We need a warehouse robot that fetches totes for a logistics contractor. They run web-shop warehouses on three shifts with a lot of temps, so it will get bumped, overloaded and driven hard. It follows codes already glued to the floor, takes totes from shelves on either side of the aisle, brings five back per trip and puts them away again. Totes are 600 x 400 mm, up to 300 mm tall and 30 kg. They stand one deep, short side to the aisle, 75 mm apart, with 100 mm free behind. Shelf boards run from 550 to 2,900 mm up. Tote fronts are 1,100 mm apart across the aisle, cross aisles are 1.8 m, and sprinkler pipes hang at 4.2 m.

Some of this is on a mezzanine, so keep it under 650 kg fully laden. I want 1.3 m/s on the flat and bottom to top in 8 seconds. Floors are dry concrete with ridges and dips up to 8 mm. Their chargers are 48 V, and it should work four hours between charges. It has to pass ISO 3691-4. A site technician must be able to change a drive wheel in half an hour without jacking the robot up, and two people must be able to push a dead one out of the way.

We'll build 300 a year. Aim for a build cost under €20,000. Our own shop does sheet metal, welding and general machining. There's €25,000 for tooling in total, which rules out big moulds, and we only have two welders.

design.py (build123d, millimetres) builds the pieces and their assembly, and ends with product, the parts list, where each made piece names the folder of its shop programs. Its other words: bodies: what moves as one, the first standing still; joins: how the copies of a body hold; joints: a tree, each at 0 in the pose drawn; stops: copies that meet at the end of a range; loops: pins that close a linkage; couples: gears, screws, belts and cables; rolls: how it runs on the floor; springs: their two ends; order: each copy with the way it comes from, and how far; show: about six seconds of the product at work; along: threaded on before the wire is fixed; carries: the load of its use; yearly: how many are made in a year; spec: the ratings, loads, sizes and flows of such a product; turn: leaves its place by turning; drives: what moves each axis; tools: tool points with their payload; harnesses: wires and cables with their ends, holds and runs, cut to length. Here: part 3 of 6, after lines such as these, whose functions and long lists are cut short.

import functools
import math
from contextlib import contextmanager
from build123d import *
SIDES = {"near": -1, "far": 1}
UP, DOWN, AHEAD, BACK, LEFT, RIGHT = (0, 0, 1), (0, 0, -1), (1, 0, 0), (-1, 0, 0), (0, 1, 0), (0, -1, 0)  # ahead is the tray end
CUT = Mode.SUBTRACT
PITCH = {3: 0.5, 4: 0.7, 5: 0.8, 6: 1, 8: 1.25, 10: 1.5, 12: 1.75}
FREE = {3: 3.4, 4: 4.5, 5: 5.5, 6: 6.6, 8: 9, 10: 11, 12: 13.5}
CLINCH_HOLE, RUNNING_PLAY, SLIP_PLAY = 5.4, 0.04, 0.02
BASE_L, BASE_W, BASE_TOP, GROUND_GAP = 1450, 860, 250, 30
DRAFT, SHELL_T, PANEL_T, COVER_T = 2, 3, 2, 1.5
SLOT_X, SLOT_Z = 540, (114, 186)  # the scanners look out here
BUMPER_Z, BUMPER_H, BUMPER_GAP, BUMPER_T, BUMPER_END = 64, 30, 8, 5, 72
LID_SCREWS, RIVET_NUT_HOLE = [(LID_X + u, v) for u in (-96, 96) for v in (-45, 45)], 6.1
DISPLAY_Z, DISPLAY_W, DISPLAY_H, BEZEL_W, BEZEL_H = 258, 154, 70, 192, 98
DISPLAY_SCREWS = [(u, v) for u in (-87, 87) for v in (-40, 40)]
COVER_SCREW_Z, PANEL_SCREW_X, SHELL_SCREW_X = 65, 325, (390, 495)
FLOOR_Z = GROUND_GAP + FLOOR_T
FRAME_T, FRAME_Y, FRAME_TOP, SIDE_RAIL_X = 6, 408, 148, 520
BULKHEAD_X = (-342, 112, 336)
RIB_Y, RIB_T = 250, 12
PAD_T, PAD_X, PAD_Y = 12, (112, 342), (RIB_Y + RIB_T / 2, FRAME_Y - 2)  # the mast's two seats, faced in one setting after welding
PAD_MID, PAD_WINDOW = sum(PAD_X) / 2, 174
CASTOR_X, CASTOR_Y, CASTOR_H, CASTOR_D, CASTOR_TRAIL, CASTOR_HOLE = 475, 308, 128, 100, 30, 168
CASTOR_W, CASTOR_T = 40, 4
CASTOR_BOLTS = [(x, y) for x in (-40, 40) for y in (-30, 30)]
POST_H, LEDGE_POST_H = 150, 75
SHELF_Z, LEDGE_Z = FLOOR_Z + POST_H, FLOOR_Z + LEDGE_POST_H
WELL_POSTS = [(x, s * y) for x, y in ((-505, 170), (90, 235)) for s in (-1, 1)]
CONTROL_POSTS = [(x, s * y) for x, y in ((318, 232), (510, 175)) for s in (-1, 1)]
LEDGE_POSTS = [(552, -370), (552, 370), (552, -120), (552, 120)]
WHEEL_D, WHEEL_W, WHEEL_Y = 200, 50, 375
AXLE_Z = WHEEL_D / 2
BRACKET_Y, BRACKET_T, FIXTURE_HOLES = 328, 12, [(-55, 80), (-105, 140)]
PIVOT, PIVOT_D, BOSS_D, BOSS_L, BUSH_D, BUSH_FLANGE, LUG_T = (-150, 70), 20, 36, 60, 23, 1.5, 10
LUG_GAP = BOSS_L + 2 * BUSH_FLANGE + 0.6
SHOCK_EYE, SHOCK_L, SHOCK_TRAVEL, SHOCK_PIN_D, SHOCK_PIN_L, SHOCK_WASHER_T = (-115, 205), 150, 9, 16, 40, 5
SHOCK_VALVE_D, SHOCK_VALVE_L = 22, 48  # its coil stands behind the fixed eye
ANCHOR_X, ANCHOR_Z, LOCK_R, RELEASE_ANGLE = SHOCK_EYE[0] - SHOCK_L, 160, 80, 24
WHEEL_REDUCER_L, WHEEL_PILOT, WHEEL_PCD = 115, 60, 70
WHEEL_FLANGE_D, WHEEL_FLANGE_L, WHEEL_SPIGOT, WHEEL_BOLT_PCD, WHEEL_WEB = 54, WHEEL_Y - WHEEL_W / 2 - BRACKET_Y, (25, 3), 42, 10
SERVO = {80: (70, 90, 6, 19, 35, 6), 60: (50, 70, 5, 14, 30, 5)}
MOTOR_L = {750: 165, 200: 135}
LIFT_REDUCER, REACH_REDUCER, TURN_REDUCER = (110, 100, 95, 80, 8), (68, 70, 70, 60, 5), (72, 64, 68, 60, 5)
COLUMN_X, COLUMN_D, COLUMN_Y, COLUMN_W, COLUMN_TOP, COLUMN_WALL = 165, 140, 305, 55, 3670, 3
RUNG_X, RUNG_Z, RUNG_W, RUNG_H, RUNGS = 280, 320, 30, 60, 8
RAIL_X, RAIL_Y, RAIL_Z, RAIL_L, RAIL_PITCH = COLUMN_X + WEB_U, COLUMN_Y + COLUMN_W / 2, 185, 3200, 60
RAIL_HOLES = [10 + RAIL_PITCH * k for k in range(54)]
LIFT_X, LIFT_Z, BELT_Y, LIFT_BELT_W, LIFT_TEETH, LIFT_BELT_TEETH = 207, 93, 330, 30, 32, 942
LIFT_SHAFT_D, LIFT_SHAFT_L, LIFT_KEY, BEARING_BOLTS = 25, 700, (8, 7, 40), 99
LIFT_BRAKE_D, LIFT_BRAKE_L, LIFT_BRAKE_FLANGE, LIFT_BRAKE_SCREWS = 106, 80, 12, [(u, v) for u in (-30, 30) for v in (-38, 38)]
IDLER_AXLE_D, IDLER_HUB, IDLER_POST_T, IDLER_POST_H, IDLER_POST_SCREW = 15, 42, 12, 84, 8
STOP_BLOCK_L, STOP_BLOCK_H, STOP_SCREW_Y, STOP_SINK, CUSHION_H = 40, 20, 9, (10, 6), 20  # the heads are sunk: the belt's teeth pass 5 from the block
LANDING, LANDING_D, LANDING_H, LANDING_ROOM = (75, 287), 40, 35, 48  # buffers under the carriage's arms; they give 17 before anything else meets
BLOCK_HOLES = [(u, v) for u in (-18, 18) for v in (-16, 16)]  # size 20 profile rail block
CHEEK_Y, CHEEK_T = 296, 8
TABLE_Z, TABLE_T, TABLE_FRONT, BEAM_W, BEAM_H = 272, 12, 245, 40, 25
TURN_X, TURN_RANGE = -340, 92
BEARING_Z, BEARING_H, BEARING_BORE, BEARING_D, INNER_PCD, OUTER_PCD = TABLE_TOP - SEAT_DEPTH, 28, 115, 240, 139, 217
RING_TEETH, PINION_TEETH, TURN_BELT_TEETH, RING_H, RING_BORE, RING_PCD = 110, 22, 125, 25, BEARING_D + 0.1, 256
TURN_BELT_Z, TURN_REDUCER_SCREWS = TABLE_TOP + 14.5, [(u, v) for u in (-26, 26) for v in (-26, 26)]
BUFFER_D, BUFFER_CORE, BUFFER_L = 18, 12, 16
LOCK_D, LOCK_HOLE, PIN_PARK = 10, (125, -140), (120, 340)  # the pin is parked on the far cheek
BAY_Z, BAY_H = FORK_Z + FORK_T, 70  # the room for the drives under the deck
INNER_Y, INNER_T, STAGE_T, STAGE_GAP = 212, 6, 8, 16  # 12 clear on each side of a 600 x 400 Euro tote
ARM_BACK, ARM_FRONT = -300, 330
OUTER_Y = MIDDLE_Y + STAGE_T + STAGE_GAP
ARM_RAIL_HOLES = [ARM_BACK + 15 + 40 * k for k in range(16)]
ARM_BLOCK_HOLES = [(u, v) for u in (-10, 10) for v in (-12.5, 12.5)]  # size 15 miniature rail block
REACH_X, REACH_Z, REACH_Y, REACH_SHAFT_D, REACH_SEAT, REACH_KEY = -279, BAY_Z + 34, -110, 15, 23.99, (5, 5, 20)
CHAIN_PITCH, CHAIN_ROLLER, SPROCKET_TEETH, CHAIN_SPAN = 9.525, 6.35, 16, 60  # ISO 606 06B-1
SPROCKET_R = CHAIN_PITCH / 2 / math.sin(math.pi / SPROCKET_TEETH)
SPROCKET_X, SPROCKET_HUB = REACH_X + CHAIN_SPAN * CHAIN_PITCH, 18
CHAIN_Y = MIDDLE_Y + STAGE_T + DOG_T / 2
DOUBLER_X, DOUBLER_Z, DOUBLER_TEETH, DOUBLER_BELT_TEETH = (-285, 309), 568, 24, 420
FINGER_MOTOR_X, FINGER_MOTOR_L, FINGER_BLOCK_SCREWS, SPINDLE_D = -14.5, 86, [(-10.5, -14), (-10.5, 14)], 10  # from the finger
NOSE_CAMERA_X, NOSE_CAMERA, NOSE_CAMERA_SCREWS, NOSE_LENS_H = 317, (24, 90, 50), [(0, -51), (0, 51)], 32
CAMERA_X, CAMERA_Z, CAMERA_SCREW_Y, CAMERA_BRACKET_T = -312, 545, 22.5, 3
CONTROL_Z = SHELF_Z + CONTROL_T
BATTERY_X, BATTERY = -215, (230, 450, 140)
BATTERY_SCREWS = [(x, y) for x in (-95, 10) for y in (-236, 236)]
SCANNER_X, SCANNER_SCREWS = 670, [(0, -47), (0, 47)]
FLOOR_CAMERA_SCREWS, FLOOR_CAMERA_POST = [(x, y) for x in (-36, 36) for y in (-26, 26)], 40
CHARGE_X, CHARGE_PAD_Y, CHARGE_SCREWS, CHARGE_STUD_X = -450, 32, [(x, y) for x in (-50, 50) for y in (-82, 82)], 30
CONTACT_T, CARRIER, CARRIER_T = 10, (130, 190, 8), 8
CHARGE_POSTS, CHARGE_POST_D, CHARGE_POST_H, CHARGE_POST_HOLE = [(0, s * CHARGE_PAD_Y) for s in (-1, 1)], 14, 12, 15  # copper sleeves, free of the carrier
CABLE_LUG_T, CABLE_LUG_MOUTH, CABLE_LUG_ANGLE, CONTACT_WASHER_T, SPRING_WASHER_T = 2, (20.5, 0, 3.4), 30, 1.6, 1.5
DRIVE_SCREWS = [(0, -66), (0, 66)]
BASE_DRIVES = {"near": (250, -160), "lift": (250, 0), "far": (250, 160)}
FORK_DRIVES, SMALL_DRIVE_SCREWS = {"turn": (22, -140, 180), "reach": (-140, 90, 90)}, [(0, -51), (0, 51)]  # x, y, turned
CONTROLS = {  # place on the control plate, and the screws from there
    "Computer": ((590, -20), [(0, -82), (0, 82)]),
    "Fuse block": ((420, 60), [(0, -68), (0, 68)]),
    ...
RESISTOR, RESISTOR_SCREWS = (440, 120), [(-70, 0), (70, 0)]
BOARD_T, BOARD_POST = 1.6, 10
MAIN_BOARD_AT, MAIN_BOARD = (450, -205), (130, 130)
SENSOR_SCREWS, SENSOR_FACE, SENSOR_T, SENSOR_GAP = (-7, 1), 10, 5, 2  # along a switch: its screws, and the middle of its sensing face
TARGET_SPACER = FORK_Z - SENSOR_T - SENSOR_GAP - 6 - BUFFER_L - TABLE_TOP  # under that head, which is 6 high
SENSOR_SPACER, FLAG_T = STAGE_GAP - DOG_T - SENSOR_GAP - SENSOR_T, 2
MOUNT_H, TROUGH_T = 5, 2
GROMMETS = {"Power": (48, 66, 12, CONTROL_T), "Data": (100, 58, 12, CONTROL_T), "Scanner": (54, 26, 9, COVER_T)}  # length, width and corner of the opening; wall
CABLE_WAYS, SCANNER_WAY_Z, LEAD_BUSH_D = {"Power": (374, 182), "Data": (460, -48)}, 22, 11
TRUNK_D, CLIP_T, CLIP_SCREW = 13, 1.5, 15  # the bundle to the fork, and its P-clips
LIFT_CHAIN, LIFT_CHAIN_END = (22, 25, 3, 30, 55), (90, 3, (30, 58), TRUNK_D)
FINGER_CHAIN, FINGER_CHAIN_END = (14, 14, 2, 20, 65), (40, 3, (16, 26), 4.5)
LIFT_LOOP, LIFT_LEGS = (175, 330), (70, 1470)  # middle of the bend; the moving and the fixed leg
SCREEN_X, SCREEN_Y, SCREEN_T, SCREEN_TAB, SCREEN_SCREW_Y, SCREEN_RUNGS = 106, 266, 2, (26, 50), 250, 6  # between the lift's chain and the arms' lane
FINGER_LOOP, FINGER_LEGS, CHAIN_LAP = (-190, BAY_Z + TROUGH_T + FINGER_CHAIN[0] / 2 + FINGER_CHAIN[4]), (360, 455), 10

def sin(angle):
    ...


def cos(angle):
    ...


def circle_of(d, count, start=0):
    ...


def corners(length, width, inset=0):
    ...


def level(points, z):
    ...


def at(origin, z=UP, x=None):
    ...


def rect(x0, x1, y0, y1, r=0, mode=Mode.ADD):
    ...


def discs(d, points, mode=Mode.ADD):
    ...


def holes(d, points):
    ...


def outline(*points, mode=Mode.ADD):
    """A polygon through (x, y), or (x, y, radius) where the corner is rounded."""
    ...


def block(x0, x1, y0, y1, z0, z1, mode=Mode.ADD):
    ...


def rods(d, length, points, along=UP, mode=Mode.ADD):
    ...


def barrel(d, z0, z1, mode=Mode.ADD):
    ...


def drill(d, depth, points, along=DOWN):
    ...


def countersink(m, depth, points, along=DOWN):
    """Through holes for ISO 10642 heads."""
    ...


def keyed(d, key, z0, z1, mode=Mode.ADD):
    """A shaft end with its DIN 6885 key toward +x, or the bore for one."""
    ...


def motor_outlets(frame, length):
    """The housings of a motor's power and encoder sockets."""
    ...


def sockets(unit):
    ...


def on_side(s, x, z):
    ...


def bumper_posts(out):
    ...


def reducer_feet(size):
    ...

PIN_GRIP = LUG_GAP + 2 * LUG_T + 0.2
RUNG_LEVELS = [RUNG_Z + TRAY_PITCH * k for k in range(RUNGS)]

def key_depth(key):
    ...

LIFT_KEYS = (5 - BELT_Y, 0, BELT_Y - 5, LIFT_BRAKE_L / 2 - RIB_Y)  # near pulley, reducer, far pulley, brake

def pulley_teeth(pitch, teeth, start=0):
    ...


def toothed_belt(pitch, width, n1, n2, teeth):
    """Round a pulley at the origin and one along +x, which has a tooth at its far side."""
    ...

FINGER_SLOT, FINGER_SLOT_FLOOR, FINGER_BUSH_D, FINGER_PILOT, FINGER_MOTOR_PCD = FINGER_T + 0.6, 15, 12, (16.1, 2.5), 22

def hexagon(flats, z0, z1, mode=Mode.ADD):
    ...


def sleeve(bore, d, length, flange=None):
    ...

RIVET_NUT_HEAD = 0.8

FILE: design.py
def make_rivet_nut():
    with BuildPart() as nut:
        barrel(9, 0, RIVET_NUT_HEAD)
        barrel(RIVET_NUT_HOLE, -9, 0)
        barrel(4, -9, RIVET_NUT_HEAD, CUT)
    return nut.part


def make_slot_nut():
    with BuildPart() as nut:
        with BuildSketch(Plane.YZ.offset(-8)):
            half = [(3.9, 1.2), (3.9, 0), (6.75, 0), (6.75, -3.8), (4, -6.4)]
            outline(*half, *[(-y, z) for y, z in half[::-1]])
        extrude(amount=22)
        barrel(6, -7, 2, CUT)
    return nut.part


def parallel_key(key):
    with BuildPart() as bar:
        with BuildSketch():
            SlotOverall(key[2], key[0])
        extrude(amount=key[1])
    return bar.part


def make_lift_key():
    return parallel_key(LIFT_KEY)


def make_reach_key():
    return parallel_key(REACH_KEY)


def make_cushion():
    with BuildPart() as pad:
        barrel(20, 0, CUSHION_H)
        fillet(pad.edges().sort_by(Axis.Z)[-1], 1.5)
        barrel(6, -10, 0)
    return pad.part


def make_landing_buffer():
    with BuildPart() as pad:
        barrel(LANDING_D, 0, LANDING_H)
        fillet(pad.edges().sort_by(Axis.Z)[-1], 1.5)
        barrel(8, -PAD_T, 0)
    return pad.part


def make_buffer():
    return sleeve(BUFFER_CORE, BUFFER_D, BUFFER_L)


def make_buffer_core():
    return sleeve(6.2, BUFFER_CORE, BUFFER_L)


def make_bumper_spacer():
    return sleeve(5.3, 12, 25)


def make_pivot_bush():
    return sleeve(PIVOT_D + 0.02, BUSH_D + 0.06, 21.5, (30, BUSH_FLANGE))


def make_finger_bush():
    return sleeve(SPINDLE_D + 0.02, FINGER_BUSH_D + 0.05, 5)


# ---------------------------------------------------------------- bought: motors and reducers


def servo_motor(name, frame, length):
    pilot, pcd, m, shaft = SERVO[frame][:4]
    bolts = circle_of(pcd, 4, 45)
    with BuildPart() as motor:
        with BuildSketch():
            RectangleRounded(frame, frame, 4)
            holes(FREE[m], bolts)
        extrude(amount=-8)
        with BuildSketch(Plane.XY.offset(-8)):
            Rectangle(frame, frame)
            with Locations(*corners(frame, frame)):
                RectangleRounded(0.37 * frame, 0.37 * frame, 5, mode=CUT)
        extrude(amount=8 - length)
        barrel(pilot - 0.04, 0, 3)
        with Locations(*motor_outlets(frame, length)):
            Box(22, 18, 24)
        sockets(name)
        barrel(shaft + 0.1, -16, 3, CUT)
        barrel(frame / 2 + 0.1, -76.1, -15.9, CUT)
    return motor.part


def servo_rotor(frame):
    shaft, length, key = SERVO[frame][3:]
    with BuildPart() as rotor:
        barrel(frame / 2, -76, -16)
        barrel(shaft, -16, 8)
        keyed(shaft, key, 8, length)
    return rotor.part


def make_large_motor():
    return servo_motor("Large motor", 80, MOTOR_L[750])


def make_wheel_motor():
    return servo_motor("Wheel motor", 80, MOTOR_L[750])


def make_reach_motor():
    return servo_motor("Reach motor", 60, MOTOR_L[200])


def make_turn_motor():
    return servo_motor("Turn motor", 60, MOTOR_L[200])


def make_large_rotor():
    return servo_rotor(80)


def make_wheel_rotor():
    return servo_rotor(80)


def make_reach_rotor():
    return servo_rotor(60)


def make_turn_rotor():
    return servo_rotor(60)


def reducer_input(frame, reach, play=0):
    """The keyed sleeve on the motor's shaft, with the first pinion; z = 0 is the motor's face."""
    shaft, length, key = SERVO[frame][3:]
    with BuildPart() as pinion:
        barrel(shaft + 12 + 2 * play, 6 - play, length + 3 + play)
        barrel(shaft + 18 + 2 * play, length - 8 - play, length + 3 + play)
        barrel(shaft + 2 * play, length, reach + 40 * play)
        if not play:
            keyed(shaft, key, 0, length + 1, CUT)
    return pinion.part


def motor_flange(frame, depth, reach, place):
    """A reducer's neck with its seat for the motor."""
    pilot, pcd, m = SERVO[frame][:3]
    with BuildPart(mode=Mode.PRIVATE) as neck:
        with BuildSketch():
            RectangleRounded(frame, frame, 4)
        extrude(amount=depth)
        barrel(pilot, 0, 6, CUT)
        drill(m, 15, level(circle_of(pcd, 4, 45), 0), UP)
    with Locations(place):
        add(neck.part)
    room = reducer_input(frame, reach, 0.05)
    with Locations(place):
        add(room, mode=CUT)


WHEEL_INPUT_L = 70
LIFT_QUILL, REACH_QUILL, TURN_SHAFT, TURN_SHAFT_L = 40, 25, 16, 40


def make_wheel_reducer():
    with BuildPart() as case:
        barrel(80, 30 - WHEEL_REDUCER_L, 0)
        barrel(WHEEL_PILOT - 0.04, 0, 3)
        motor_flange(80, 30, WHEEL_INPUT_L, Pos(0, 0, -WHEEL_REDUCER_L))
        barrel(50.1, WHEEL_INPUT_L - WHEEL_REDUCER_L + 0.45, -19.95, CUT)
        barrel(40.1, -20, 3, CUT)
        drill(6, 14, level(circle_of(WHEEL_PCD, 4, 45), 0))
    return case.part


def make_wheel_reducer_input():
    return reducer_input(80, WHEEL_INPUT_L)


def make_wheel_reducer_output():
    with BuildPart() as shaft:
        barrel(50, WHEEL_INPUT_L - WHEEL_REDUCER_L + 0.5, -20)
        barrel(40, -20, 4)
        barrel(WHEEL_FLANGE_D, 4, WHEEL_FLANGE_L)
        barrel(WHEEL_SPIGOT[0] - SLIP_PLAY, WHEEL_FLANGE_L, WHEEL_FLANGE_L + WHEEL_SPIGOT[1])
        chamfer(shaft.edges().sort_by(Axis.Z)[-1], 0.5)
        drill(6, 12, level(circle_of(WHEEL_BOLT_PCD, 6), WHEEL_FLANGE_L))
    return shaft.part


def angle_reducer(size, quill):
    """Output along z, motor toward +x."""
    side, length, neck, frame = size[:4]
    with BuildPart() as case:
        with BuildSketch():
            RectangleRounded(side, side, 4)
        extrude(amount=length / 2, both=True)
        motor_flange(frame, neck - side / 2, neck - quill / 2 - 6.5, at((neck, 0, 0), BACK, UP))
        Cylinder(quill / 2 + 0.05, length, mode=CUT)
        Cylinder(quill / 2 + 6.05, 30.1, mode=CUT)
    return case.part


def angle_input(size, quill):
    return reducer_input(size[3], size[2] - quill / 2 - 6.5)


def angle_output(size, quill, bore=0, key=0):
    with BuildPart() as shaft:
        Cylinder(quill / 2, size[1])
        Cylinder(quill / 2 + 6, 30)
        if bore:
            keyed(bore + 0.02, key, -size[1], size[1], CUT)
    return shaft.part


def make_lift_reducer():
    with BuildPart() as case:
        add(angle_reducer(LIFT_REDUCER, LIFT_QUILL))
        drill(FREE[8], LIFT_REDUCER[0], [(x, -LIFT_REDUCER[0] / 2, z) for x, z in reducer_feet(LIFT_REDUCER)], (0, 1, 0))
    return case.part


def make_lift_reducer_input():
    return angle_input(LIFT_REDUCER, LIFT_QUILL)


def make_lift_reducer_output():
    return angle_output(LIFT_REDUCER, LIFT_QUILL, LIFT_SHAFT_D, LIFT_KEY[0])


def make_lift_brake():
    with BuildPart() as case:
        with BuildSketch():
            RectangleRounded(80, 100, 8)
            holes(6, LIFT_BRAKE_SCREWS)
        extrude(amount=LIFT_BRAKE_FLANGE)
        barrel(LIFT_BRAKE_D, LIFT_BRAKE_FLANGE, LIFT_BRAKE_L)
        barrel(40, 0, LIFT_BRAKE_L, CUT)
        barrel(85, 19.8, 44.2, CUT)
    return case.part


def make_lift_brake_hub():
    with BuildPart() as hub:
        barrel(38, 10, LIFT_BRAKE_L - 10)
        barrel(84, 20, 44)  # the pack of discs
        keyed(LIFT_SHAFT_D + 0.02, LIFT_KEY[0], 0, LIFT_BRAKE_L, CUT)
    return hub.part


def make_reach_reducer():
    with BuildPart() as case:
        add(angle_reducer(REACH_REDUCER, REACH_QUILL))
        drill(5, 12, [(x, -REACH_REDUCER[0] / 2, z) for x, z in reducer_feet(REACH_REDUCER)], (0, 1, 0))
    return case.part


def make_reach_reducer_input():
    return angle_input(REACH_REDUCER, REACH_QUILL)


def make_reach_reducer_output():
    return angle_output(REACH_REDUCER, REACH_QUILL, REACH_SHAFT_D, REACH_KEY[0])


def make_turn_reducer():
    with BuildPart() as case:
        add(angle_reducer(TURN_REDUCER, REACH_QUILL))
        drill(5, 12, level(TURN_REDUCER_SCREWS, -TURN_REDUCER[1] / 2), UP)
    return case.part


def make_turn_reducer_input():
    return angle_input(TURN_REDUCER, REACH_QUILL)


def make_turn_reducer_output():
    face = -TURN_REDUCER[1] / 2
    with BuildPart() as shaft:
        add(angle_output(TURN_REDUCER, REACH_QUILL))
        keyed(TURN_SHAFT, 5, face - TURN_SHAFT_L, face)
    return shaft.part


# ---------------------------------------------------------------- bought: wheels and suspension


def make_wheel_centre():
    r, w = WHEEL_D / 2 - 15, WHEEL_W / 2
    with BuildPart() as wheel:
        with BuildSketch(Plane.XZ):
            outline((0, -w), (r, -w), (r, w), (r - 7, w), (r - 9, WHEEL_WEB - w, 6), (0, WHEEL_WEB - w))
        revolve(axis=Axis.Z)
        barrel(WHEEL_SPIGOT[0], -w, w, CUT)
        drill(FREE[6], WHEEL_W, level(circle_of(WHEEL_BOLT_PCD, 6), w))
        drill(26, WHEEL_W, level(circle_of(100, 6), w))
    return wheel.part


def make_wheel_tread():
    with BuildPart() as tread:
        Cylinder(WHEEL_D / 2, WHEEL_W)
        fillet(tread.edges().filter_by(GeomType.CIRCLE), 4)
        Hole(WHEEL_D / 2 - 15)
    return tread.part


CASTOR_AXLE = (-CASTOR_TRAIL, 0, CASTOR_D / 2 - CASTOR_H)


def make_castor_plate():
    with BuildPart() as plate:
        with BuildSketch():
            RectangleRounded(100, 85, 7.5)
            holes(FREE[8], CASTOR_BOLTS)
        extrude(amount=-CASTOR_T)
        barrel(58, -7.95, -CASTOR_T)
        barrel(12, -17.1, -CASTOR_T)
        barrel(18, -20.1, -17.1)
    return plate.part


def make_castor_fork():
    x, _, z = CASTOR_AXLE
    with BuildPart() as fork:
        with BuildSketch(Plane.XZ):
            outline((32, -13), (-32, -13), (x - 14, z - 12, 10), (x + 8, z - 12, 10), (32, -23))
        extrude(amount=22 + CASTOR_T, both=True)
        block(-80, 80, -22, 22, -CASTOR_H, -13 - CASTOR_T, CUT)
        barrel(64, -13, -8)
        barrel(12.1, -18, 0, CUT)
        rods(10, 60, [(x, -30, z)], (0, 1, 0))
    return fork.part


def make_castor_wheel():
    with BuildPart() as wheel:
        Cylinder(CASTOR_D / 2, CASTOR_W)
        fillet(wheel.edges().filter_by(GeomType.CIRCLE), 5)
        Cylinder(11, 43.6)
        Hole(5.05)
    return wheel.part


SHOCK_SEATS, SHOCK_PISTON = (27, SHOCK_L - 27), 65


def shock_eye(x):
    rods(26, SHOCK_PIN_L - 0.4, [(x, 0.2 - SHOCK_PIN_L / 2, 0)], (0, 1, 0))
    drill(SHOCK_PIN_D + 0.03, SHOCK_PIN_L, [(x, -SHOCK_PIN_L / 2, 0)], (0, 1, 0))


def make_shock_body():
    with BuildPart() as body:
        rods(20, 86, [(9, 0, 0)], AHEAD)
        rods(42, 5, [(SHOCK_SEATS[0], 0, 0)], BACK)
        rods(SHOCK_VALVE_D, SHOCK_VALVE_L, [(0, 0, 0)], BACK)
        shock_eye(0)
        drill(16.06, 10 + 2 * SHOCK_TRAVEL, [(SHOCK_PISTON - SHOCK_TRAVEL, 0, 0)], AHEAD)
        drill(8.06, 40, [(SHOCK_PISTON, 0, 0)], AHEAD)
    return body.part


def make_shock_rod():
    with BuildPart() as rod:
        rods(16, 10, [(SHOCK_PISTON, 0, 0)], AHEAD)
        rods(8, SHOCK_L - SHOCK_PISTON - 10, [(SHOCK_PISTON, 0, 0)], AHEAD)
        rods(42, 5, [(SHOCK_SEATS[1], 0, 0)], AHEAD)
        shock_eye(SHOCK_L)
    return rod.part

def make_shock_spring():
    return sleeve(28, 40, SHOCK_SEATS[1] - SHOCK_SEATS[0])


# ---------------------------------------------------------------- bought: bearings, guides, belts and chains


def make_flange_bearing():  # UCFL205
    with BuildPart() as unit:
        with BuildSketch():
            outline((-90, 0, 15), (0, -37, 34), (90, 0, 15), (0, 37, 34))
            holes(16, [(i * BEARING_BOLTS / 2, 0) for i in (-1, 1)])
        extrude(amount=14)
        barrel(64, 14, 27)
        barrel(34.5, 0, 27, CUT)
        barrel(42.06, 11.95, 20.05, CUT)
    return unit.part


def make_flange_bearing_insert():
    with BuildPart() as ring:
        barrel(33.7, 1.7, 35.8)
        barrel(42, 12, 20)
        barrel(LIFT_SHAFT_D + 0.02, 0, 40, CUT)
        drill(6, 18, [(0, 18, 30.8)], (0, -1, 0))
    return ring.part


def make_lock_nut():
    with BuildPart() as nut:
        hexagon(13, 0, 6.8)
        barrel(12, 6.8, 9.2)
        barrel(8, 0, 10, CUT)
    return nut.part


def make_contact_washer():
    return sleeve(6.4, 12, CONTACT_WASHER_T)


def make_spring_washer():  # as tightened, pressed flat
    return sleeve(6.4, 14, SPRING_WASHER_T)


def make_contact_sleeve():
    return sleeve(6.4, CHARGE_POST_D, CHARGE_POST_H)


def make_cable_lug():
    with BuildPart() as lug:
        with BuildSketch():
            Circle(6)
            rect(0, 12, -3, 3)
            holes(6.4, [(0, 0)])
        extrude(amount=CABLE_LUG_T)
        rods(7, 11, [CABLE_LUG_MOUTH], BACK)
        drill(4.8, 8, [CABLE_LUG_MOUTH], BACK)
    return lug.part


def make_reducer_washer():
    return sleeve(8.4, 16, 1.6)


def make_bearing_washer():
    return sleeve(13, 24, 2.5)


def make_reach_bearing_outer():  # F6901 in a K7 seat; its flange and the shaft's shoulder keep it there
    with BuildPart() as ring:
        add(sleeve(15.6, 24, 6, (26.5, 1.5)))
        barrel(18.06, 1.95, 4.05, CUT)
    return ring.part


def make_reach_bearing_inner():
    with BuildPart() as ring:
        barrel(15, 0, 6)
        barrel(18, 2, 4)
        barrel(12, 0, 6, CUT)
    return ring.part


def raceway(play):
    return [(86 + play, BEARING_H), (86 + play, 20), (92 + play, BEARING_H / 2), (86 + play, 8), (86 + play, 0)]


def make_turning_bearing_outer():
    with BuildPart() as ring:
        with BuildSketch(Plane.XZ):
            outline(*raceway(0.06), (BEARING_D / 2, 0), (BEARING_D / 2, BEARING_H))
        revolve(axis=Axis.Z)
        with Locations(*level(circle_of(OUTER_PCD, 12), BEARING_H)):
            CounterBoreHole(4.5, 7, 8.6)
    return ring.part


def make_turning_bearing_inner():
    with BuildPart() as ring:
        with BuildSketch(Plane.XZ):
            outline(*raceway(0), (BEARING_BORE / 2, 0), (BEARING_BORE / 2, BEARING_H))
        revolve(axis=Axis.Z)
        drill(8, BEARING_H, level(circle_of(INNER_PCD, 12), BEARING_H))
    return ring.part


def rail_section(width, waist, height, play=0, mode=Mode.ADD):
    w, n = width / 2 + play, waist / 2 + play
    half = [(w, 0), (w, 0.45 * height), (n, 0.58 * height), (n, 0.68 * height), (w, 0.8 * height), (w, height + play)]
    outline(*half, *[(-y, z) for y, z in half[::-1]], mode=mode)


def profile_rail(section, x0, x1, places, hole, head, sink):
    with BuildPart() as rail:
        with BuildSketch(Plane.YZ.offset(x0)):
            rail_section(*section)
        extrude(amount=x1 - x0)
        with Locations(*[(x, 0, section[2]) for x in places]):
            CounterBoreHole(hole / 2, head / 2, sink, section[2])
    return rail.part


def rail_block(section, length, steel, width, gap, height, m, depth, places):
    with BuildPart() as runner:
        block(-steel / 2, steel / 2, -width / 2, width / 2, gap, height)
        block(-length / 2, length / 2, 0.5 - width / 2, width / 2 - 0.5, gap, height - 1)  # end caps with wipers
        with BuildSketch(Plane.YZ):
            rail_section(*section, 0.06)
        extrude(amount=length, both=True, mode=CUT)
        drill(m, depth, level(places, height))
    return runner.part


LIFT_RAIL, ARM_RAIL = (20, 14.6, 17.5), (15, 12.6, 10)


def make_lift_rail():
    return profile_rail(LIFT_RAIL, 0, RAIL_L, RAIL_HOLES, 6, 9.5, 8.5)


def make_lift_block():
    return rail_block(LIFT_RAIL, 77.5, 50.5, 44, 4.6, 30, 5, 7, BLOCK_HOLES)


def make_arm_rail():
    return profile_rail(ARM_RAIL, ARM_BACK, ARM_FRONT, ARM_RAIL_HOLES, 3.5, 6, 4.5)


def make_arm_block():
    return rail_block(ARM_RAIL, 42.1, 26.7, 32, 4, STAGE_GAP, 3, 4.5, ARM_BLOCK_HOLES)


def flanged_pulley(pitch, teeth, face, flange, rim):
    with BuildPart() as pulley:
        with BuildSketch():
            pulley_teeth(pitch, teeth)
        extrude(amount=face / 2, both=True)
        rods(teeth * pitch / math.pi + rim, flange, [(0, 0, face / 2), (0, 0, -face / 2 - flange)])
    return pulley.part


def make_lift_pulley():
    with BuildPart() as pulley:
        add(flanged_pulley(8, LIFT_TEETH, LIFT_BELT_W + 4, 2, 6))
        barrel(45, -31, -19)
        keyed(LIFT_SHAFT_D + 0.02, LIFT_KEY[0], -40, 40, CUT)
        drill(6, 46, [(0, 23, -25)], (0, -1, 0))
    return pulley.part


def make_lift_idler():
    with BuildPart() as pulley:
        add(flanged_pulley(8, LIFT_TEETH, LIFT_BELT_W + 4, 2, 6))
        Cylinder(11.5, 40, mode=CUT)
        Cylinder(16.03, 30.1, mode=CUT)
    return pulley.part


def make_lift_idler_hub():
    with BuildPart() as hub:
        Cylinder(11, IDLER_HUB)
        Cylinder(16, 30)
        Hole(IDLER_AXLE_D / 2)
    return hub.part


def make_turn_pulley():
    with BuildPart() as pulley:
        add(flanged_pulley(8, PINION_TEETH, 22, 1.5, 4))
        barrel(36, 12.5, 24.5)
        keyed(TURN_SHAFT + 0.02, 5, -20, 30, CUT)
        drill(5, 18, [(-18, 0, 18.5)], AHEAD)
    return pulley.part


def make_doubler_idler():
    with BuildPart() as pulley:
        add(flanged_pulley(3, DOUBLER_TEETH, 11, 1, 3))
        Cylinder(4, 15.8)
        Hole(2.51)
    return pulley.part


def make_lift_belt():  # an open length whose ends meet in the clamp, seven teeth each; drawn closed
    return toothed_belt(8, LIFT_BELT_W, LIFT_TEETH, LIFT_TEETH, LIFT_BELT_TEETH)


def make_turn_belt():
    return toothed_belt(8, 20, RING_TEETH, PINION_TEETH, TURN_BELT_TEETH)


def make_doubler_belt():  # an open length with an end in each clamp of the outer section; drawn closed
    return toothed_belt(3, 9, DOUBLER_TEETH, DOUBLER_TEETH, DOUBLER_BELT_TEETH)


def make_chain():
    span = SPROCKET_X - REACH_X
    rollers = [(k * CHAIN_PITCH, j * SPROCKET_R) for k in range(CHAIN_SPAN + 1) for j in (-1, 1)]
    rollers += [(x + span * (x > 0), y) for x, y in circle_of(2 * SPROCKET_R, SPROCKET_TEETH) if abs(x) > 1]
    with BuildPart() as chain:
        with BuildSketch(Plane.XY.offset(2.86), Plane.XY.offset(-5.36)):
            with Locations((span / 2, 0)):
                SlotCenterToCenter(span, 2 * SPROCKET_R + 8.26)
                SlotCenterToCenter(span, 2 * SPROCKET_R - 8.26, mode=CUT)
        extrude(amount=2.5)
        rods(CHAIN_ROLLER, 5.72, level(rollers, -2.86))
    return chain.part


def sprocket():
    seat = 0.505 * CHAIN_ROLLER
    with BuildSketch() as gap:
        outline((-seat / sin(25), 0, seat), *[(12 * cos(25) - seat / sin(25), j * 12 * sin(25)) for j in (-1, 1)])
    with BuildPart() as wheel:
        with BuildSketch():
            Circle(SPROCKET_R + 1.9)
            with PolarLocations(SPROCKET_R, SPROCKET_TEETH):
                add(gap.sketch, mode=CUT)
        extrude(amount=2.65, both=True)
    return wheel.part


def make_drive_sprocket():
    with BuildPart() as wheel:
        add(sprocket())
        barrel(34, -22.35, 0)
        keyed(REACH_SHAFT_D + 0.02, REACH_KEY[0], -30, 10, CUT)
        drill(5, 34, [(0, 17, -16)], (0, -1, 0))
    return wheel.part


def make_idler_sprocket():
    with BuildPart() as wheel:
        add(sprocket())
        Cylinder(14, 7)
        Hole(8.2)
        Cylinder(10.03, 4.1, mode=CUT)
    return wheel.part


def make_idler_sprocket_hub():
    with BuildPart() as hub:
        barrel(16, OUTER_Y - CHAIN_Y - SPROCKET_HUB, OUTER_Y - CHAIN_Y)
        Cylinder(10, 4)
        Hole(4.02)
    return hub.part


def make_finger_motor():
    with BuildPart() as motor:
        barrel(28, -33, 0)
        barrel(27.7, -71, -33)
        barrel(26, -FINGER_MOTOR_L, -71)
        barrel(16, 0, 2)
        barrel(6.06, -10, 2, CUT)
        barrel(12.06, -14.05, -7.95, CUT)
        drill(3, 5, level(circle_of(FINGER_MOTOR_PCD, 4), 0))
    return motor.part


def make_finger_motor_shaft():
    with BuildPart() as shaft:
        barrel(12, -14, -8)
        barrel(5.98, -8, 16)
        block(2.5, 4, -3, 3, 4, 16, CUT)
    return shaft.part


def detent_pin(length, grip):
    with BuildPart() as pin:
        barrel(LOCK_D, -length, 0)
        chamfer(pin.edges().sort_by(Axis.Z)[0], 1)
        barrel(20, 0, 14)
        with Locations((0, 0, -grip - 0.7)):
            Torus(LOCK_D / 2 - 0.3, 1)
    return pin.part


PROP_GRIP = COLUMN_Y + COLUMN_WALL - CHEEK_Y


def make_locking_pin():
    return detent_pin(BAY_Z - TABLE_Z, TABLE_T)


def make_prop_pin():
    return detent_pin(20, PROP_GRIP)


# ---------------------------------------------------------------- bought: electrics


def housed(name, length, width, height, screws, fins=0):
    """A case on a 3 mm base that reaches out to its M4 screws."""
    x, y = max(length / 2, *(abs(p[0]) + 6 for p in screws)), max(width / 2, *(abs(p[1]) + 6 for p in screws))
    with BuildPart() as case:
        with BuildSketch():
            rect(-x, x, -y, y, 2)
            holes(FREE[4], screws)
        extrude(amount=3)
        with BuildSketch(Plane.XY.offset(3)):
            RectangleRounded(length, width, 2)
        extrude(amount=height - 3)
        if fins:
            with Locations((0, 0, height)):
                with GridLocations(1, width / (fins + 1), 1, fins):
                    Box(length, width / (2 * fins + 2), 12, mode=CUT)
        sockets(name)
    return case.part


DRIVE, COMPUTER, FUSE_BLOCK, CONTACTOR, CONVERTER, BRAKE_RESISTOR = (100, 120, 34), (110, 150, 52), (90, 124, 36), (48, 44, 48), (90, 130, 38), (124, 40, 20)


def make_large_servo_drive():
    return housed("Large servo drive", *DRIVE, DRIVE_SCREWS, 6)


def make_small_servo_drive():
    return housed("Small servo drive", 80, 90, 30, SMALL_DRIVE_SCREWS)


def make_computer():
    return housed("Computer", *COMPUTER, CONTROLS["Computer"][1], 12)


def make_fuse_block():
    with BuildPart() as unit:
        add(housed("Fuse block", *FUSE_BLOCK, CONTROLS["Fuse block"][1]))
        with Locations((20, 0, FUSE_BLOCK[2])):
            with GridLocations(1, 18, 1, 6):
                Box(19, 5, 16)
    return unit.part


def make_contactor():
    return housed("Contactor", *CONTACTOR, CONTROLS["Contactor"][1])


def make_converter():
    return housed("Converter", *CONVERTER, CONTROLS["Converter"][1], 8)


def make_safety_controller():
    return housed("Safety controller", 44, 100, 44, CONTROLS["Safety controller"][1])


def make_service_socket():
    return housed("Service socket", 24, 44, 50, CONTROLS["Service socket"][1])


def make_braking_resistor():
    return housed("Braking resistor", *BRAKE_RESISTOR, RESISTOR_SCREWS, 3)


def make_battery():
    length, width, height = BATTERY
    with BuildPart() as case:
        with BuildSketch():
            RectangleRounded(length, width, 5)
        extrude(amount=height)
        with BuildSketch():
            with Locations(*BATTERY_SCREWS):
                RectangleRounded(30, 24, 3)
            holes(FREE[6], BATTERY_SCREWS)
        extrude(amount=3)
        for s in (-1, 1):
            block(-45, 45, s * 150, s * 185, height - 20, height, CUT)  # grips
        sockets("Battery")
    return case.part


def make_scanner():
    with BuildPart() as scanner:
        add(housed("Scanner", 80, 80, 40, SCANNER_SCREWS))
        with Locations((0, 0, 40)):
            Cone(34, 38, 29, align=(Align.CENTER, Align.CENTER, Align.MIN))
    return scanner.part


def make_floor_camera():
    with BuildPart() as camera:
        add(housed("Floor camera", 50, 50, 45, FLOOR_CAMERA_SCREWS))
        barrel(56, -12, 0)  # ring lamp
        barrel(20, -22, -12)
    return camera.part


def make_fork_camera():
    with BuildPart() as camera:
        with BuildSketch():
            SlotOverall(90, 25)
        extrude(amount=25)
        drill(10, 1, [(x, 0, 25) for x in (-30, -10, 20, 33)])
        drill(3, 6, [(j * CAMERA_SCREW_Y, 0, 0) for j in (-1, 1)], UP)
        sockets("Fork camera")
    return camera.part


def make_nose_camera():
    with BuildPart() as camera:
        add(housed("Nose camera", *NOSE_CAMERA, NOSE_CAMERA_SCREWS))
        drill(14, 1, [(NOSE_CAMERA[0] / 2, y, NOSE_LENS_H) for y in (-26, 0, 26)], BACK)  # lamp, lens, range finder
    return camera.part


def make_proximity_switch():
    with BuildPart() as switch:
        block(-12, 16, -5, 5, 0, SENSOR_T)
        countersink(3, SENSOR_T, [(x, 0, SENSOR_T) for x in SENSOR_SCREWS])
    return switch.part


def make_arm_switch():  # the normally open one of the same series, for the arms and the fork's home
    return make_proximity_switch()


DISPLAY_SEAT = -7.4


def make_display():
    with BuildPart() as display:
        block(-DISPLAY_W / 2, DISPLAY_W / 2, -DISPLAY_H / 2, DISPLAY_H / 2, -28, 1.5)
        block(-92, 92, -45, 45, DISPLAY_SEAT - 6, DISPLAY_SEAT)
        drill(3, 6, level(DISPLAY_SCREWS, DISPLAY_SEAT))
        sockets("Display")
    return display.part


def make_push_button():
    with BuildPart() as button:
        barrel(25, 0, 2.2)
        chamfer(button.edges().sort_by(Axis.Z)[-1], 1)
        barrel(19, 0.7, 2.2, CUT)
        barrel(17, 0, 2.5)
        barrel(22, -16, 0)
        barrel(19, -30, -16)
        sockets("Push button")
    return button.part


def make_panel_nut():
    with BuildPart() as nut:
        hexagon(25, -3, 0)
        barrel(22, -3, 0, CUT)
    return nut.part


def make_stop_button():
    with BuildPart() as body:
        barrel(29.5, 0, 11)
        barrel(22, -18, 0)
        barrel(19, -47, -18)
    return body.part


def make_stop_button_head():
    with BuildPart() as head:
        with BuildSketch(Plane.XZ):
            outline((0, 11), (10, 11), (10, 20), (20, 26), (20, 36, 4), (0, 39))
        revolve(axis=Axis.Z)
    return head.part


def make_stop_legend():
    with BuildPart() as plate:
        with BuildSketch():
            RectangleRounded(90, 70, 4)
        extrude(amount=1)
    return plate.part


def make_isolator():  # the shell lifts off over its knob
    neck = BASE_TOP - CONTROL_Z + 3
    with BuildPart() as switch:
        add(housed("Isolator", 44, 44, 46, CONTROLS["Isolator"][1]))
        barrel(22, 46, neck)
        block(-3, 3, -10, 10, neck, neck + 14)
    return switch.part


def make_aerial():
    with BuildPart() as aerial:
        with BuildSketch(Plane.XZ):
            outline((0, -12), (3, -12), (3, 0), (7, 0), (7, 30), (5, 240, 3), (0, 240))
        revolve(axis=Axis.Z)
    return aerial.part


def make_aerial_nut():
    with BuildPart() as nut:
        hexagon(10, 0, 3.2)
        barrel(6, 0, 3.2, CUT)
    return nut.part


# ---------------------------------------------------------------- bought: what holds the cables


def energy_chain(size, legs):
    """The bend lies about the origin; the moving leg (+y) and the fixed leg (-y) run toward +x."""
    high, wide, wall, pitch, r = size

    def band(depth):
        with BuildSketch(mode=Mode.PRIVATE) as side:
            for grow, mode in ((depth / 2, Mode.ADD), (-depth / 2, CUT)):
                with Locations((legs[1] / 2, 0)):
                    SlotCenterToCenter(legs[1], 2 * (r + grow), mode=mode)
            rect(legs[0], 2 * legs[1], 0, 2 * r, mode=CUT)
            rect(legs[1], 2 * legs[1], 0, -2 * r, mode=CUT)
        return side.sketch

    outside, room, bend = band(high), band(high - 2 * wall), round(math.pi * r / pitch)
    links = [Pos((k + 0.5) * pitch, j * r) for leg, j in zip(legs, (1, -1)) for k in range(leg // pitch)]
    links += [Rot(0, 0, 180 * (k + 0.5) / bend) * Pos(0, r) for k in range(bend)]
    with BuildPart() as chain:
        extrude(outside, amount=wide / 2, both=True)
        extrude(room, amount=wide / 2 - wall, both=True, mode=CUT)
        with Locations(*links):
            Box(0.55 * pitch, high + 4, wide - 2 * wall, mode=CUT)
    return chain.part


def chain_end(size, end):
    """A trough that takes the last link, with a snap clamp that grips the cables."""
    (high, wide, *_), (length, m, places, bundle) = size, end
    with BuildPart() as trough:
        block(0, length, -high / 2 - TROUGH_T, high / 2 + TROUGH_T, 0, TROUGH_T)
        for j in (-1, 1):
            block(0, length / 2, j * high / 2, j * (high / 2 + TROUGH_T), 0, TROUGH_T + wide)
        block(length - 8, length, -bundle / 2 - 2, bundle / 2 + 2, 0, TROUGH_T + (wide + bundle) / 2 + 2)
        drill(bundle, 8, [(length, 0, TROUGH_T + wide / 2)], BACK)
        countersink(m, TROUGH_T, [(x, 0, TROUGH_T) for x in places])
    return trough.part


def make_lift_energy_chain():
    return energy_chain(LIFT_CHAIN, LIFT_LEGS)


def make_finger_energy_chain():
    return energy_chain(FINGER_CHAIN, FINGER_LEGS)


def make_lift_chain_end():
    return chain_end(LIFT_CHAIN, LIFT_CHAIN_END)


def make_finger_chain_end():
    return chain_end(FINGER_CHAIN, FINGER_CHAIN_END)


def make_sensor_spacer():
    return sleeve(3.3, 6, SENSOR_SPACER)


def make_target_spacer():
    return sleeve(6.4, BUFFER_CORE, TARGET_SPACER)


def make_chain_spacer():
    return sleeve(3.3, 8, COLUMN_Y - CHEEK_Y)


def grommet(name):
    length, width, r, wall = GROMMETS[name]
    with BuildPart() as strip:
        with BuildSketch(Plane.XY.offset(-1), Plane.XY.offset(wall)):
            RectangleRounded(length + 6, width + 6, r + 3)
        extrude(amount=1)
        with BuildSketch():
            RectangleRounded(length, width, r)
        extrude(amount=wall)
        with BuildSketch(Plane.XY.offset(-1)):
            RectangleRounded(length - 2, width - 2, r - 1)
        extrude(amount=wall + 2, mode=CUT)
    return strip.part


def make_power_grommet():
    return grommet("Power")


def make_data_grommet():
    return grommet("Data")


def make_scanner_grommet():
    return grommet("Scanner")


def make_lead_bush():
    return sleeve(9, LEAD_BUSH_D, BUMPER_T + 1, (14, 1))


def make_cable_clip():
    with BuildPart() as clip:
        with BuildSketch(Plane.YZ):
            discs(TRUNK_D + 2 * CLIP_T, [(0, TRUNK_D / 2 + CLIP_T)])
            rect(0, CLIP_SCREW + 6, 0, 2 * CLIP_T)
            holes(TRUNK_D, [(0, TRUNK_D / 2 + CLIP_T)])
        extrude(amount=5, both=True)
        drill(FREE[3], 2 * CLIP_T, [(0, CLIP_SCREW, 0)], UP)
    return clip.part


def make_edge_clip():
    with BuildPart() as clip:
        block(-5, 5, -5, 5, -10, MOUNT_H)
        block(-FRAME_T / 2, FRAME_T / 2, -5, 5, -10, 0, CUT)
        block(-2.5, 2.5, -5, 5, 1.5, MOUNT_H - 1.5, CUT)
    return clip.part


def make_tie_mount():
    with BuildPart() as mount:
        block(-10, 10, -10, 10, 0, 1.5)
        block(-4.5, 4.5, -3, 3, 0, MOUNT_H)
        block(-2.5, 2.5, -3, 3, 1.5, MOUNT_H - 1.5, CUT)
    return mount.part


# ---------------------------------------------------------------- where each copy sits, on which body, and at which step

PLACES, BODIES, JOINS, ORDER, HARDWARE = {}, {"base": []}, [], [], {}
JOINTS, COUPLES, DRIVES, STOPS, LOOPS, SPRINGS = [], [], [], [], [], []
BENCH, HERE = [(ORDER, "base")], Location()
STANDARDS = {"Cap screw": "ISO4762", "Button screw": "ISO7380", "Countersunk screw": "ISO10642", "Set screw": "ISO4026"}
FORK = Pos(TURN_X, 0, 0)
UNDER_TABLE = FORK * at((0, 0, TABLE_Z), DOWN)
ENDS = {"tray end": HERE, "fork end": Rot(0, 0, 180)}


def spot(place, point=(0, 0, 0)):
    return [round(v, 3) for v in (place * Pos(*point)).position]


def heading(place, way=UP):
    return [round(v, 6) for v in (place * Pos(*way)).position - place.position]


def copy(piece, place=HERE, body=None):
    PLACES.setdefault(piece, []).append(place)
    name = f"{piece}-{len(PLACES[piece])}"
    BODIES.setdefault(body or BENCH[-1][1], []).append(name)
    return name


def put(names, way=UP, travel=60, **how):
    BENCH[-1][0].append({"put": list(names), **(how or {"from": list(way), "travel": travel})})
    return names


def fit(piece, place=HERE, way=UP, travel=60, body=None, **how):
    return put([copy(piece, place, body)], way, travel, **how)[0]


def fit_all(piece, places, way=UP, travel=60):
    return put([copy(piece, place) for place in places], way, travel)


def thread(d, points, z0, z1, male=False, pitch=None):
    return [{"male": male, "d": d, "pitch": pitch or PITCH[d], "from": [x, y, z0], "to": [x, y, z1]} for x, y in points]


def screws(kind, m, length, face, points=((0, 0),), z=0, body=None, **how):
    """Screws or standoffs at these points of a face, whose z axis points out of the work."""
    piece = f"{kind} M{m}x{length}"
    if kind == "Standoff":
        ends = thread(m, [(0, 0)], 0, -min(2 * m, 8), True) + thread(m, [(0, 0)], length, length - 2 * m - 1)
        HARDWARE[piece] = {"bought": f"hexagon standoff M{m} x {length}, male-female, steel", "material": "zinc steel", "finish": "zinc steel", "threads": ends}
    else:
        HARDWARE[piece] = {"bought": f"{STANDARDS[kind]} M{m}x{length}"}
    return put([copy(piece, face * Pos(u, v, z), body) for u, v in points], heading(face), 12 if kind == "Standoff" else length + 2, **how)


def join(kind, first, *others):
    JOINS.extend([other, first, kind] for other in others)


@contextmanager
def group(name, way=UP, travel=300, body=None, **how):
    """What is built aside, and then put in as one."""
    steps = []
    BENCH.append((steps, body or BENCH[-1][1]))
    yield
    BENCH.pop()
    BENCH[-1][0].append({"group": name, "steps": steps})
    put(["@" + name], way, travel, **how)


def joint(name, kind, on, moves, point, axis, span=None, **more):
    JOINTS.append({"name": name, "type": kind, "on": on, "moves": moves, "at": list(point), "axis": list(axis), **({"range": list(span)} if span else {}), **more})


def stop(name, value, *between):
    STOPS.append({"joint": name, "at": value, "between": list(between)})


def upright(s, y, t, x=0, z=0):
    """A plate drawn in x and z, on side s, from y outward."""
    return at((x, s * (y + t / 2) + t / 2, z), (0, -1, 0))


def facing(s, y, out=1, x=0, z=0):
    """A face on side s that looks outward (1) or inward (-1)."""
    return at((x, s * y, z), (0, s * out, 0))


def side_screws(kind, m, length, s, y, out, points, frame=HERE, body=None):
    return screws(kind, m, length, frame * facing(s, y, out), [(x, -s * out * z) for x, z in points], body=body)


def gearmotor(name, reducer, motor, frame, place, seat, moves, ratio):
    """A reducer with its servo motor on the seat; the joint name turns the reducer's output."""
    rotor, (_, pcd, m, *_) = f"{name} rotor", SERVO[frame]
    _, pinion, output = put([copy(f"{reducer} reducer", place), copy(f"{reducer} reducer input", seat, rotor), copy(f"{reducer} reducer output", place, moves)], UP, 160)
    by = put([copy(f"{motor} motor", seat), copy(f"{motor} rotor", seat, rotor)], heading(seat, DOWN), 80)
    screws("Cap screw", m, 20, seat * Rot(180, 0, 0), circle_of(pcd, 4, 45), 8)
    joint(rotor, "hinge", BENCH[-1][1], rotor, spot(seat), heading(seat))
    COUPLES.append({"follows": rotor, "drive": name, "ratio": ratio, "between": [pinion, output], "unit": True})
    MOTOR_SEATS[name] = (by[0], seat)
    return by


MOTOR_SEATS = {}


def build_frame():
    floor = fit("Floor plate", Pos(0, 0, GROUND_GAP))
    walls = fit_all("Bulkhead", [Plane.YZ.offset(x).location for x in BULKHEAD_X])
    ribs = fit_all("Bearing rib", [upright(s, RIB_Y, RIB_T) for s in (-1, 1)], UP, 120)
    boss = BRACKET_Y + BRACKET_T / 2
    lugs = fit_all("Pivot lug", [upright(s, y, LUG_T, *PIVOT) for s in (-1, 1) for y in (boss - LUG_GAP / 2 - LUG_T, boss + LUG_GAP / 2)])
    anchors = fit_all("Anchor plate", [upright(s, BRACKET_Y - BRACKET_T, BRACKET_T, ANCHOR_X, ANCHOR_Z) for s in (-1, 1)])
    bridges = fit_all("Castor bridge", [Pos(x, y, 0) for x, y in corners(2 * CASTOR_X, 2 * CASTOR_Y)])
    rails = fit_all("Side rail", [upright(s, FRAME_Y, FRAME_T) for s in (-1, 1)], UP, 120)
    pads = fit_all("Mast pad", [Pos(2 * PAD_MID, 0, FRAME_TOP) * Rot(0, 0, 180), Pos(0, 0, FRAME_TOP)])
    flat = [on_side(-1, 0, COVER_SCREW_Z) * Pos(0, 0, -SHELL_T - FRAME_T), on_side(1, 0, COVER_SCREW_Z) * Pos(0, 0, -SHELL_T) * Rot(0, 180, 0)]
    tabs = fit_all("Cover lug", [end * place for end in ENDS.values() for place in flat])
    posts = fit_all("Bumper lug", [end * post for end in ENDS.values() for post in bumper_posts(BUMPER_GAP - 25 - FRAME_T)])
    join("weld", floor, *walls, *ribs, *lugs, *anchors, *bridges, *rails, *tabs, *posts)  # MIG, in a jig; the cover lugs on their inner side only
    for rail, rib, pad in zip(rails, ribs, pads):
        join("weld", rail, *walls)
        join("weld", rib, *walls[1:])
        join("weld", pad, rib, *walls[1:])
    for k, (x, y) in enumerate(corners(2 * CASTOR_X, 2 * CASTOR_Y), 1):
        top, swivel, wheel = Pos(x, y, CASTOR_H), f"castor {k}", f"castor wheel {k}"
        put([copy("Castor plate", top), copy("Castor fork", top, swivel), copy("Castor wheel", top * at(CASTOR_AXLE, (0, 1, 0)), wheel)], DOWN, 110)
        screws("Cap screw", 8, 20, top, CASTOR_BOLTS, FRAME_T)
        for j in (-1, 1):
            put([copy("Lock nut", top * at((u, v, -CASTOR_T), DOWN)) for u, v in CASTOR_BOLTS if v * j > 0], path=[[0, 0, -11], [0, j * 10, 0], [0, 0, -100]])
        joint(swivel, "hinge", "base", swivel, spot(top), UP)
        joint(wheel, "hinge", swivel, wheel, spot(top, CASTOR_AXLE), (0, 1, 0))


def swing_angle(stretch):
    """How far a wheel bracket turns when its shock absorber grows by this much."""
    a, b = math.dist(SHOCK_EYE, PIVOT), math.dist((ANCHOR_X, SHOCK_EYE[1]), PIVOT)
    rest, moved = (math.degrees(math.acos((a * a + b * b - c * c) / (2 * a * b))) for c in (SHOCK_L, SHOCK_L + stretch))
    return round(moved - rest, 2)


def build_wheel_unit(side, s):
    wheel, swing, shock, rod = (f"{side} {name}" for name in ("wheel", "suspension", "shock body", "shock rod"))
    out, middle, face = (0, s, 0), BRACKET_Y + BRACKET_T / 2, BRACKET_Y + BRACKET_T
    with group(f"{side} wheel unit", UP, 240, swing):
        bracket, boss = fit("Wheel bracket", upright(s, BRACKET_Y, BRACKET_T)), fit("Pivot boss", facing(s, middle, 1, *PIVOT), out)
        join("weld", bracket, boss)
        join("press", boss, *[fit("Pivot bush", facing(s, middle + j * (BOSS_L / 2 + BUSH_FLANGE), -j, *PIVOT), (0, s * j, 0)) for j in (-1, 1)])
        with group(f"{side} gearmotor", (0, -s, 0), 80):
            seat = at((0, s * (BRACKET_Y - WHEEL_REDUCER_L), AXLE_Z), out, BACK if s > 0 else DOWN)
            by = gearmotor(wheel, "Wheel", "Wheel", 80, facing(s, BRACKET_Y, z=AXLE_Z), seat, wheel, 20 * s)
        screws("Cap screw", 6, 25, facing(s, face, z=AXLE_Z), circle_of(WHEEL_PCD, 4, 45))
    head = facing(s, middle + LUG_GAP / 2 + LUG_T, -1, *PIVOT)
    pin = fit("Pivot pin", head, out, 140)
    join("snap", pin, fit("Circlip", head * Pos(0, 0, PIN_GRIP + 0.05), (0, -s, 0), 10))
    fit("Adjusting arm", upright(s, BRACKET_Y, BRACKET_T, ANCHOR_X, ANCHOR_Z), UP, 160)
    side_screws("Cap screw", 10, 25, s, face, 1, [(ANCHOR_X, ANCHOR_Z), (ANCHOR_X, ANCHOR_Z - LOCK_R)])
    seats = [(facing(s, face, 1, x, SHOCK_EYE[1]), on) for x, on in ((ANCHOR_X, "base"), (SHOCK_EYE[0], swing))]
    put([copy("Shock washer", place, on) for place, on in seats], out)
    eye = Pos(ANCHOR_X, s * (face + SHOCK_WASHER_T + SHOCK_PIN_L / 2), SHOCK_EYE[1])
    body, piston, spring = put([copy("Shock body", eye, shock), copy("Shock rod", eye, rod), copy("Shock spring", eye * at((SHOCK_SEATS[0], 0, 0), AHEAD), shock)])
    put([copy("Shock pin", place * Pos(0, 0, SHOCK_WASHER_T), on) for place, on in seats], out)
    span = [swing_angle(-SHOCK_TRAVEL), swing_angle(SHOCK_TRAVEL)]
    joint(swing, "hinge", "base", swing, (PIVOT[0], s * middle, PIVOT[1]), (0, 1, 0), span)
    joint(wheel, "hinge", swing, wheel, (0, s * WHEEL_Y, AXLE_Z), (0, 1, 0))
    joint(shock, "hinge", "base", shock, spot(eye), (0, 1, 0))
    joint(rod, "slide", shock, rod, spot(eye, (SHOCK_PISTON, 0, 0)), AHEAD)
    LOOPS.append({"between": [rod, swing], "at": spot(eye, (SHOCK_L, 0, 0)), "axis": [0, 1, 0]})
    SPRINGS.append({"copy": spring, "from": [shock, spot(eye, (SHOCK_SEATS[0], 0, 0))], "to": [rod, spot(eye, (SHOCK_SEATS[1], 0, 0))]})
    for value in span:
        stop(swing, value, piston, body)
    DRIVES.append({"joint": wheel, "by": by, "rated": 45, "peak": 120, "speed": 860, "brake": True})


def fit_wheel(side, s):
    """With only the side panel off, a wheel is unscrewed through the side rail and lifted out."""
    hub, wheel = facing(s, WHEEL_Y, z=AXLE_Z), f"{side} wheel"
    put([copy("Wheel centre", hub, wheel), copy("Wheel tread", hub, wheel)], path=[[0, s * (WHEEL_SPIGOT[1] + 2), 0], [0, 0, 260]])
    screws("Cap screw", 6, 20, hub, circle_of(WHEEL_BOLT_PCD, 6), WHEEL_WEB - WHEEL_W / 2, wheel)


def build_lift_drive():
    axle, body = at((LIFT_X, 0, LIFT_Z), (0, -1, 0)), "lift shaft"
    by = gearmotor(body, "Lift", "Large", 80, axle, at((LIFT_X + LIFT_REDUCER[2], 0, LIFT_Z), BACK, (0, -1, 0)), body, 25)
    lid = Pos(LIFT_X, 0, FLOOR_Z + LIFT_REDUCER[0])
    fit_all("Reducer washer", [lid * Pos(*p) for p in reducer_feet(LIFT_REDUCER)])
    screws("Cap screw", 8, 120, lid, reducer_feet(LIFT_REDUCER), 1.6)
    keys = [at((LIFT_X + LIFT_SHAFT_D / 2 - key_depth(LIFT_KEY), y, LIFT_Z), AHEAD, (0, 1, 0)) for y in LIFT_KEYS]
    brake = facing(-1, RIB_Y, -1, LIFT_X, LIFT_Z)  # holds the pulleys' shaft by itself, should motor, reducer or their keys fail
    put([copy("Lift brake", brake), copy("Lift brake hub", brake, body)], UP, 130)
    screws("Cap screw", 6, 20, facing(-1, RIB_Y + RIB_T, 1, LIFT_X, LIFT_Z), LIFT_BRAKE_SCREWS)
    with group("lift shaft", (0, -1, 0), 800, body):
        fit("Lift shaft", axle * Rot(180, 0, 0))
        fit_all("Lift key", keys[1::2], AHEAD)
    for s in (-1, 1):
        seat = at((LIFT_X, s * (RIB_Y + RIB_T), LIFT_Z), (0, s, 0), (-s, 0, 0))
        put([copy("Flange bearing", seat), copy("Flange bearing insert", seat, body)], path=[[0, s * 95, 0], [0, 0, 120]])
        bolts = [(i * BEARING_BOLTS / 2, 0) for i in (-1, 1)]
        fit_all("Bearing washer", [seat * Pos(x, y, 14) for x, y in bolts], (0, s, 0), 20)
        screws("Cap screw", 12, 30, seat, bolts, 16.5)
        screws("Set screw", 6, 6, Pos(LIFT_X, s * (RIB_Y + RIB_T + 30.8), LIFT_Z + LIFT_SHAFT_D / 2 + 6), body=body)
        fit("Lift key", keys[s + 1], AHEAD, 10, body)
        fit("Lift pulley", facing(s, BELT_Y, 1, LIFT_X, LIFT_Z), body=body, path=[[0, s * 54, 0], [0, 0, 120]])
        screws("Set screw", 6, 10, Pos(LIFT_X, s * (BELT_Y - 25), LIFT_Z + LIFT_SHAFT_D / 2 + 10), body=body)
    joint(body, "hinge", "base", body, spot(axle), (0, 1, 0))
    DRIVES.append({"joint": "lift", "by": by, "rated": 1300, "peak": 3300, "speed": 500, "brake": True})


def fit_unit(piece, place, points):
    fit(piece, place, UP, 120)
    screws("Cap screw", 4, 8, place, points, 3)


def fit_board(piece, place, size):
    screws("Standoff", 3, BOARD_POST, place, corners(*size, 5))
    fit(piece, place * Pos(0, 0, BOARD_POST))
    screws("Button screw", 3, 6, place, corners(*size, 5), BOARD_POST + BOARD_T)

def build_base_electrics():
    floor, plate = Pos(0, 0, FLOOR_Z), Pos(0, 0, CONTROL_Z)
    screws("Standoff", 4, FLOOR_CAMERA_POST, floor, FLOOR_CAMERA_SCREWS)
    fit_unit("Floor camera", floor * Pos(0, 0, FLOOR_CAMERA_POST), FLOOR_CAMERA_SCREWS)
    fit_unit("Braking resistor", floor * Pos(*RESISTOR), RESISTOR_SCREWS)
    dock = floor * Pos(CHARGE_X, 0)
    with group("charging contacts", UP, 130):
        fit("Contact carrier", dock)
        fit_all("Charging contact", [dock * Pos(0, s * CHARGE_PAD_Y, -10) for s in (-1, 1)], DOWN)
        studs = corners(2 * CHARGE_STUD_X, 2 * CHARGE_PAD_Y)
        fit_all("Contact washer", [dock * Pos(x, y, 8) for x, y in studs])
        screws("Cap screw", 6, 18, dock, studs, CARRIER_T + CONTACT_WASHER_T)
        # Pad, sleeve and lug are clamped copper to copper; the screw is set dry, and no plastic lies in its grip.
        posts, palm = [dock * Pos(*p) for p in CHARGE_POSTS], CHARGE_POST_H + CABLE_LUG_T
        fit_all("Contact sleeve", posts)
        fit_all("Cable lug", [post * Pos(0, 0, CHARGE_POST_H) * Rot(0, 0, -s * CABLE_LUG_ANGLE) for post, s in zip(posts, SIDES.values())])
        fit_all("Contact washer", [post * Pos(0, 0, palm) for post in posts])
        fit_all("Spring washer", [post * Pos(0, 0, palm + CONTACT_WASHER_T) for post in posts])
        screws("Cap screw", 6, 25, dock, CHARGE_POSTS, palm + CONTACT_WASHER_T + SPRING_WASHER_T)
    screws("Cap screw", 5, 16, dock, CHARGE_SCREWS, 8)
    fit("Battery", floor * Pos(BATTERY_X, 0), UP, 200)
    screws("Cap screw", 6, 10, floor * Pos(BATTERY_X, 0), BATTERY_SCREWS, 3)
    for name, end in ENDS.items():
        screws("Standoff", 6, LEDGE_POST_H, end * floor, LEDGE_POSTS)
        ledge = end * Pos(0, 0, LEDGE_Z)
        with group(f"{name} scanner", UP, 100):
            sheet = fit("Slot floor", ledge)
            join("press", sheet, *fit_all("Clinch nut", [ledge * at((SCANNER_X + u, v, 0), DOWN) for u, v in SCANNER_SCREWS], DOWN, 10))
            fit_unit("Scanner", ledge * Pos(SCANNER_X, 0, COVER_T), SCANNER_SCREWS)
        fit("Slot liner", ledge * Pos(0, 0, COVER_T))
        fit("Scanner grommet", ledge * at((SLOT_X - 5, 0, COVER_T + SCANNER_WAY_Z), AHEAD, LEFT), in_place="wound")
        screws("Button screw", 6, 12, ledge, LEDGE_POSTS, 2 * COVER_T)
    screws("Standoff", 6, POST_H, floor, CONTROL_POSTS + WELL_POSTS)
    fit("Control plate", Pos(0, 0, SHELF_Z))
    screws("Button screw", 6, 12, plate, CONTROL_POSTS)
    for name, place in CABLE_WAYS.items():
        fit(f"{name} grommet", Pos(*place, SHELF_Z), in_place="wound")
    for place in BASE_DRIVES.values():
        fit_unit("Large servo drive", plate * Pos(*place), DRIVE_SCREWS)
    for piece, (place, points) in CONTROLS.items():
        fit_unit(piece, plate * Pos(*place), points)
    fit_board("Main board", plate * Pos(*MAIN_BOARD_AT), MAIN_BOARD)


def tray_face(k):
    """The face of a rung that a tray is screwed to: the lowest one, close over the hump, has no gussets and is held from the fork's side."""
    way = 1 if k else -1
    return at((RUNG_X + way * RUNG_W / 2, 0, RUNG_LEVELS[k]), (way, 0, 0), (0, way, 0))


SCREEN_FACE = at((RUNG_X - RUNG_W / 2, -SCREEN_SCREW_Y, 0), BACK, RIGHT)
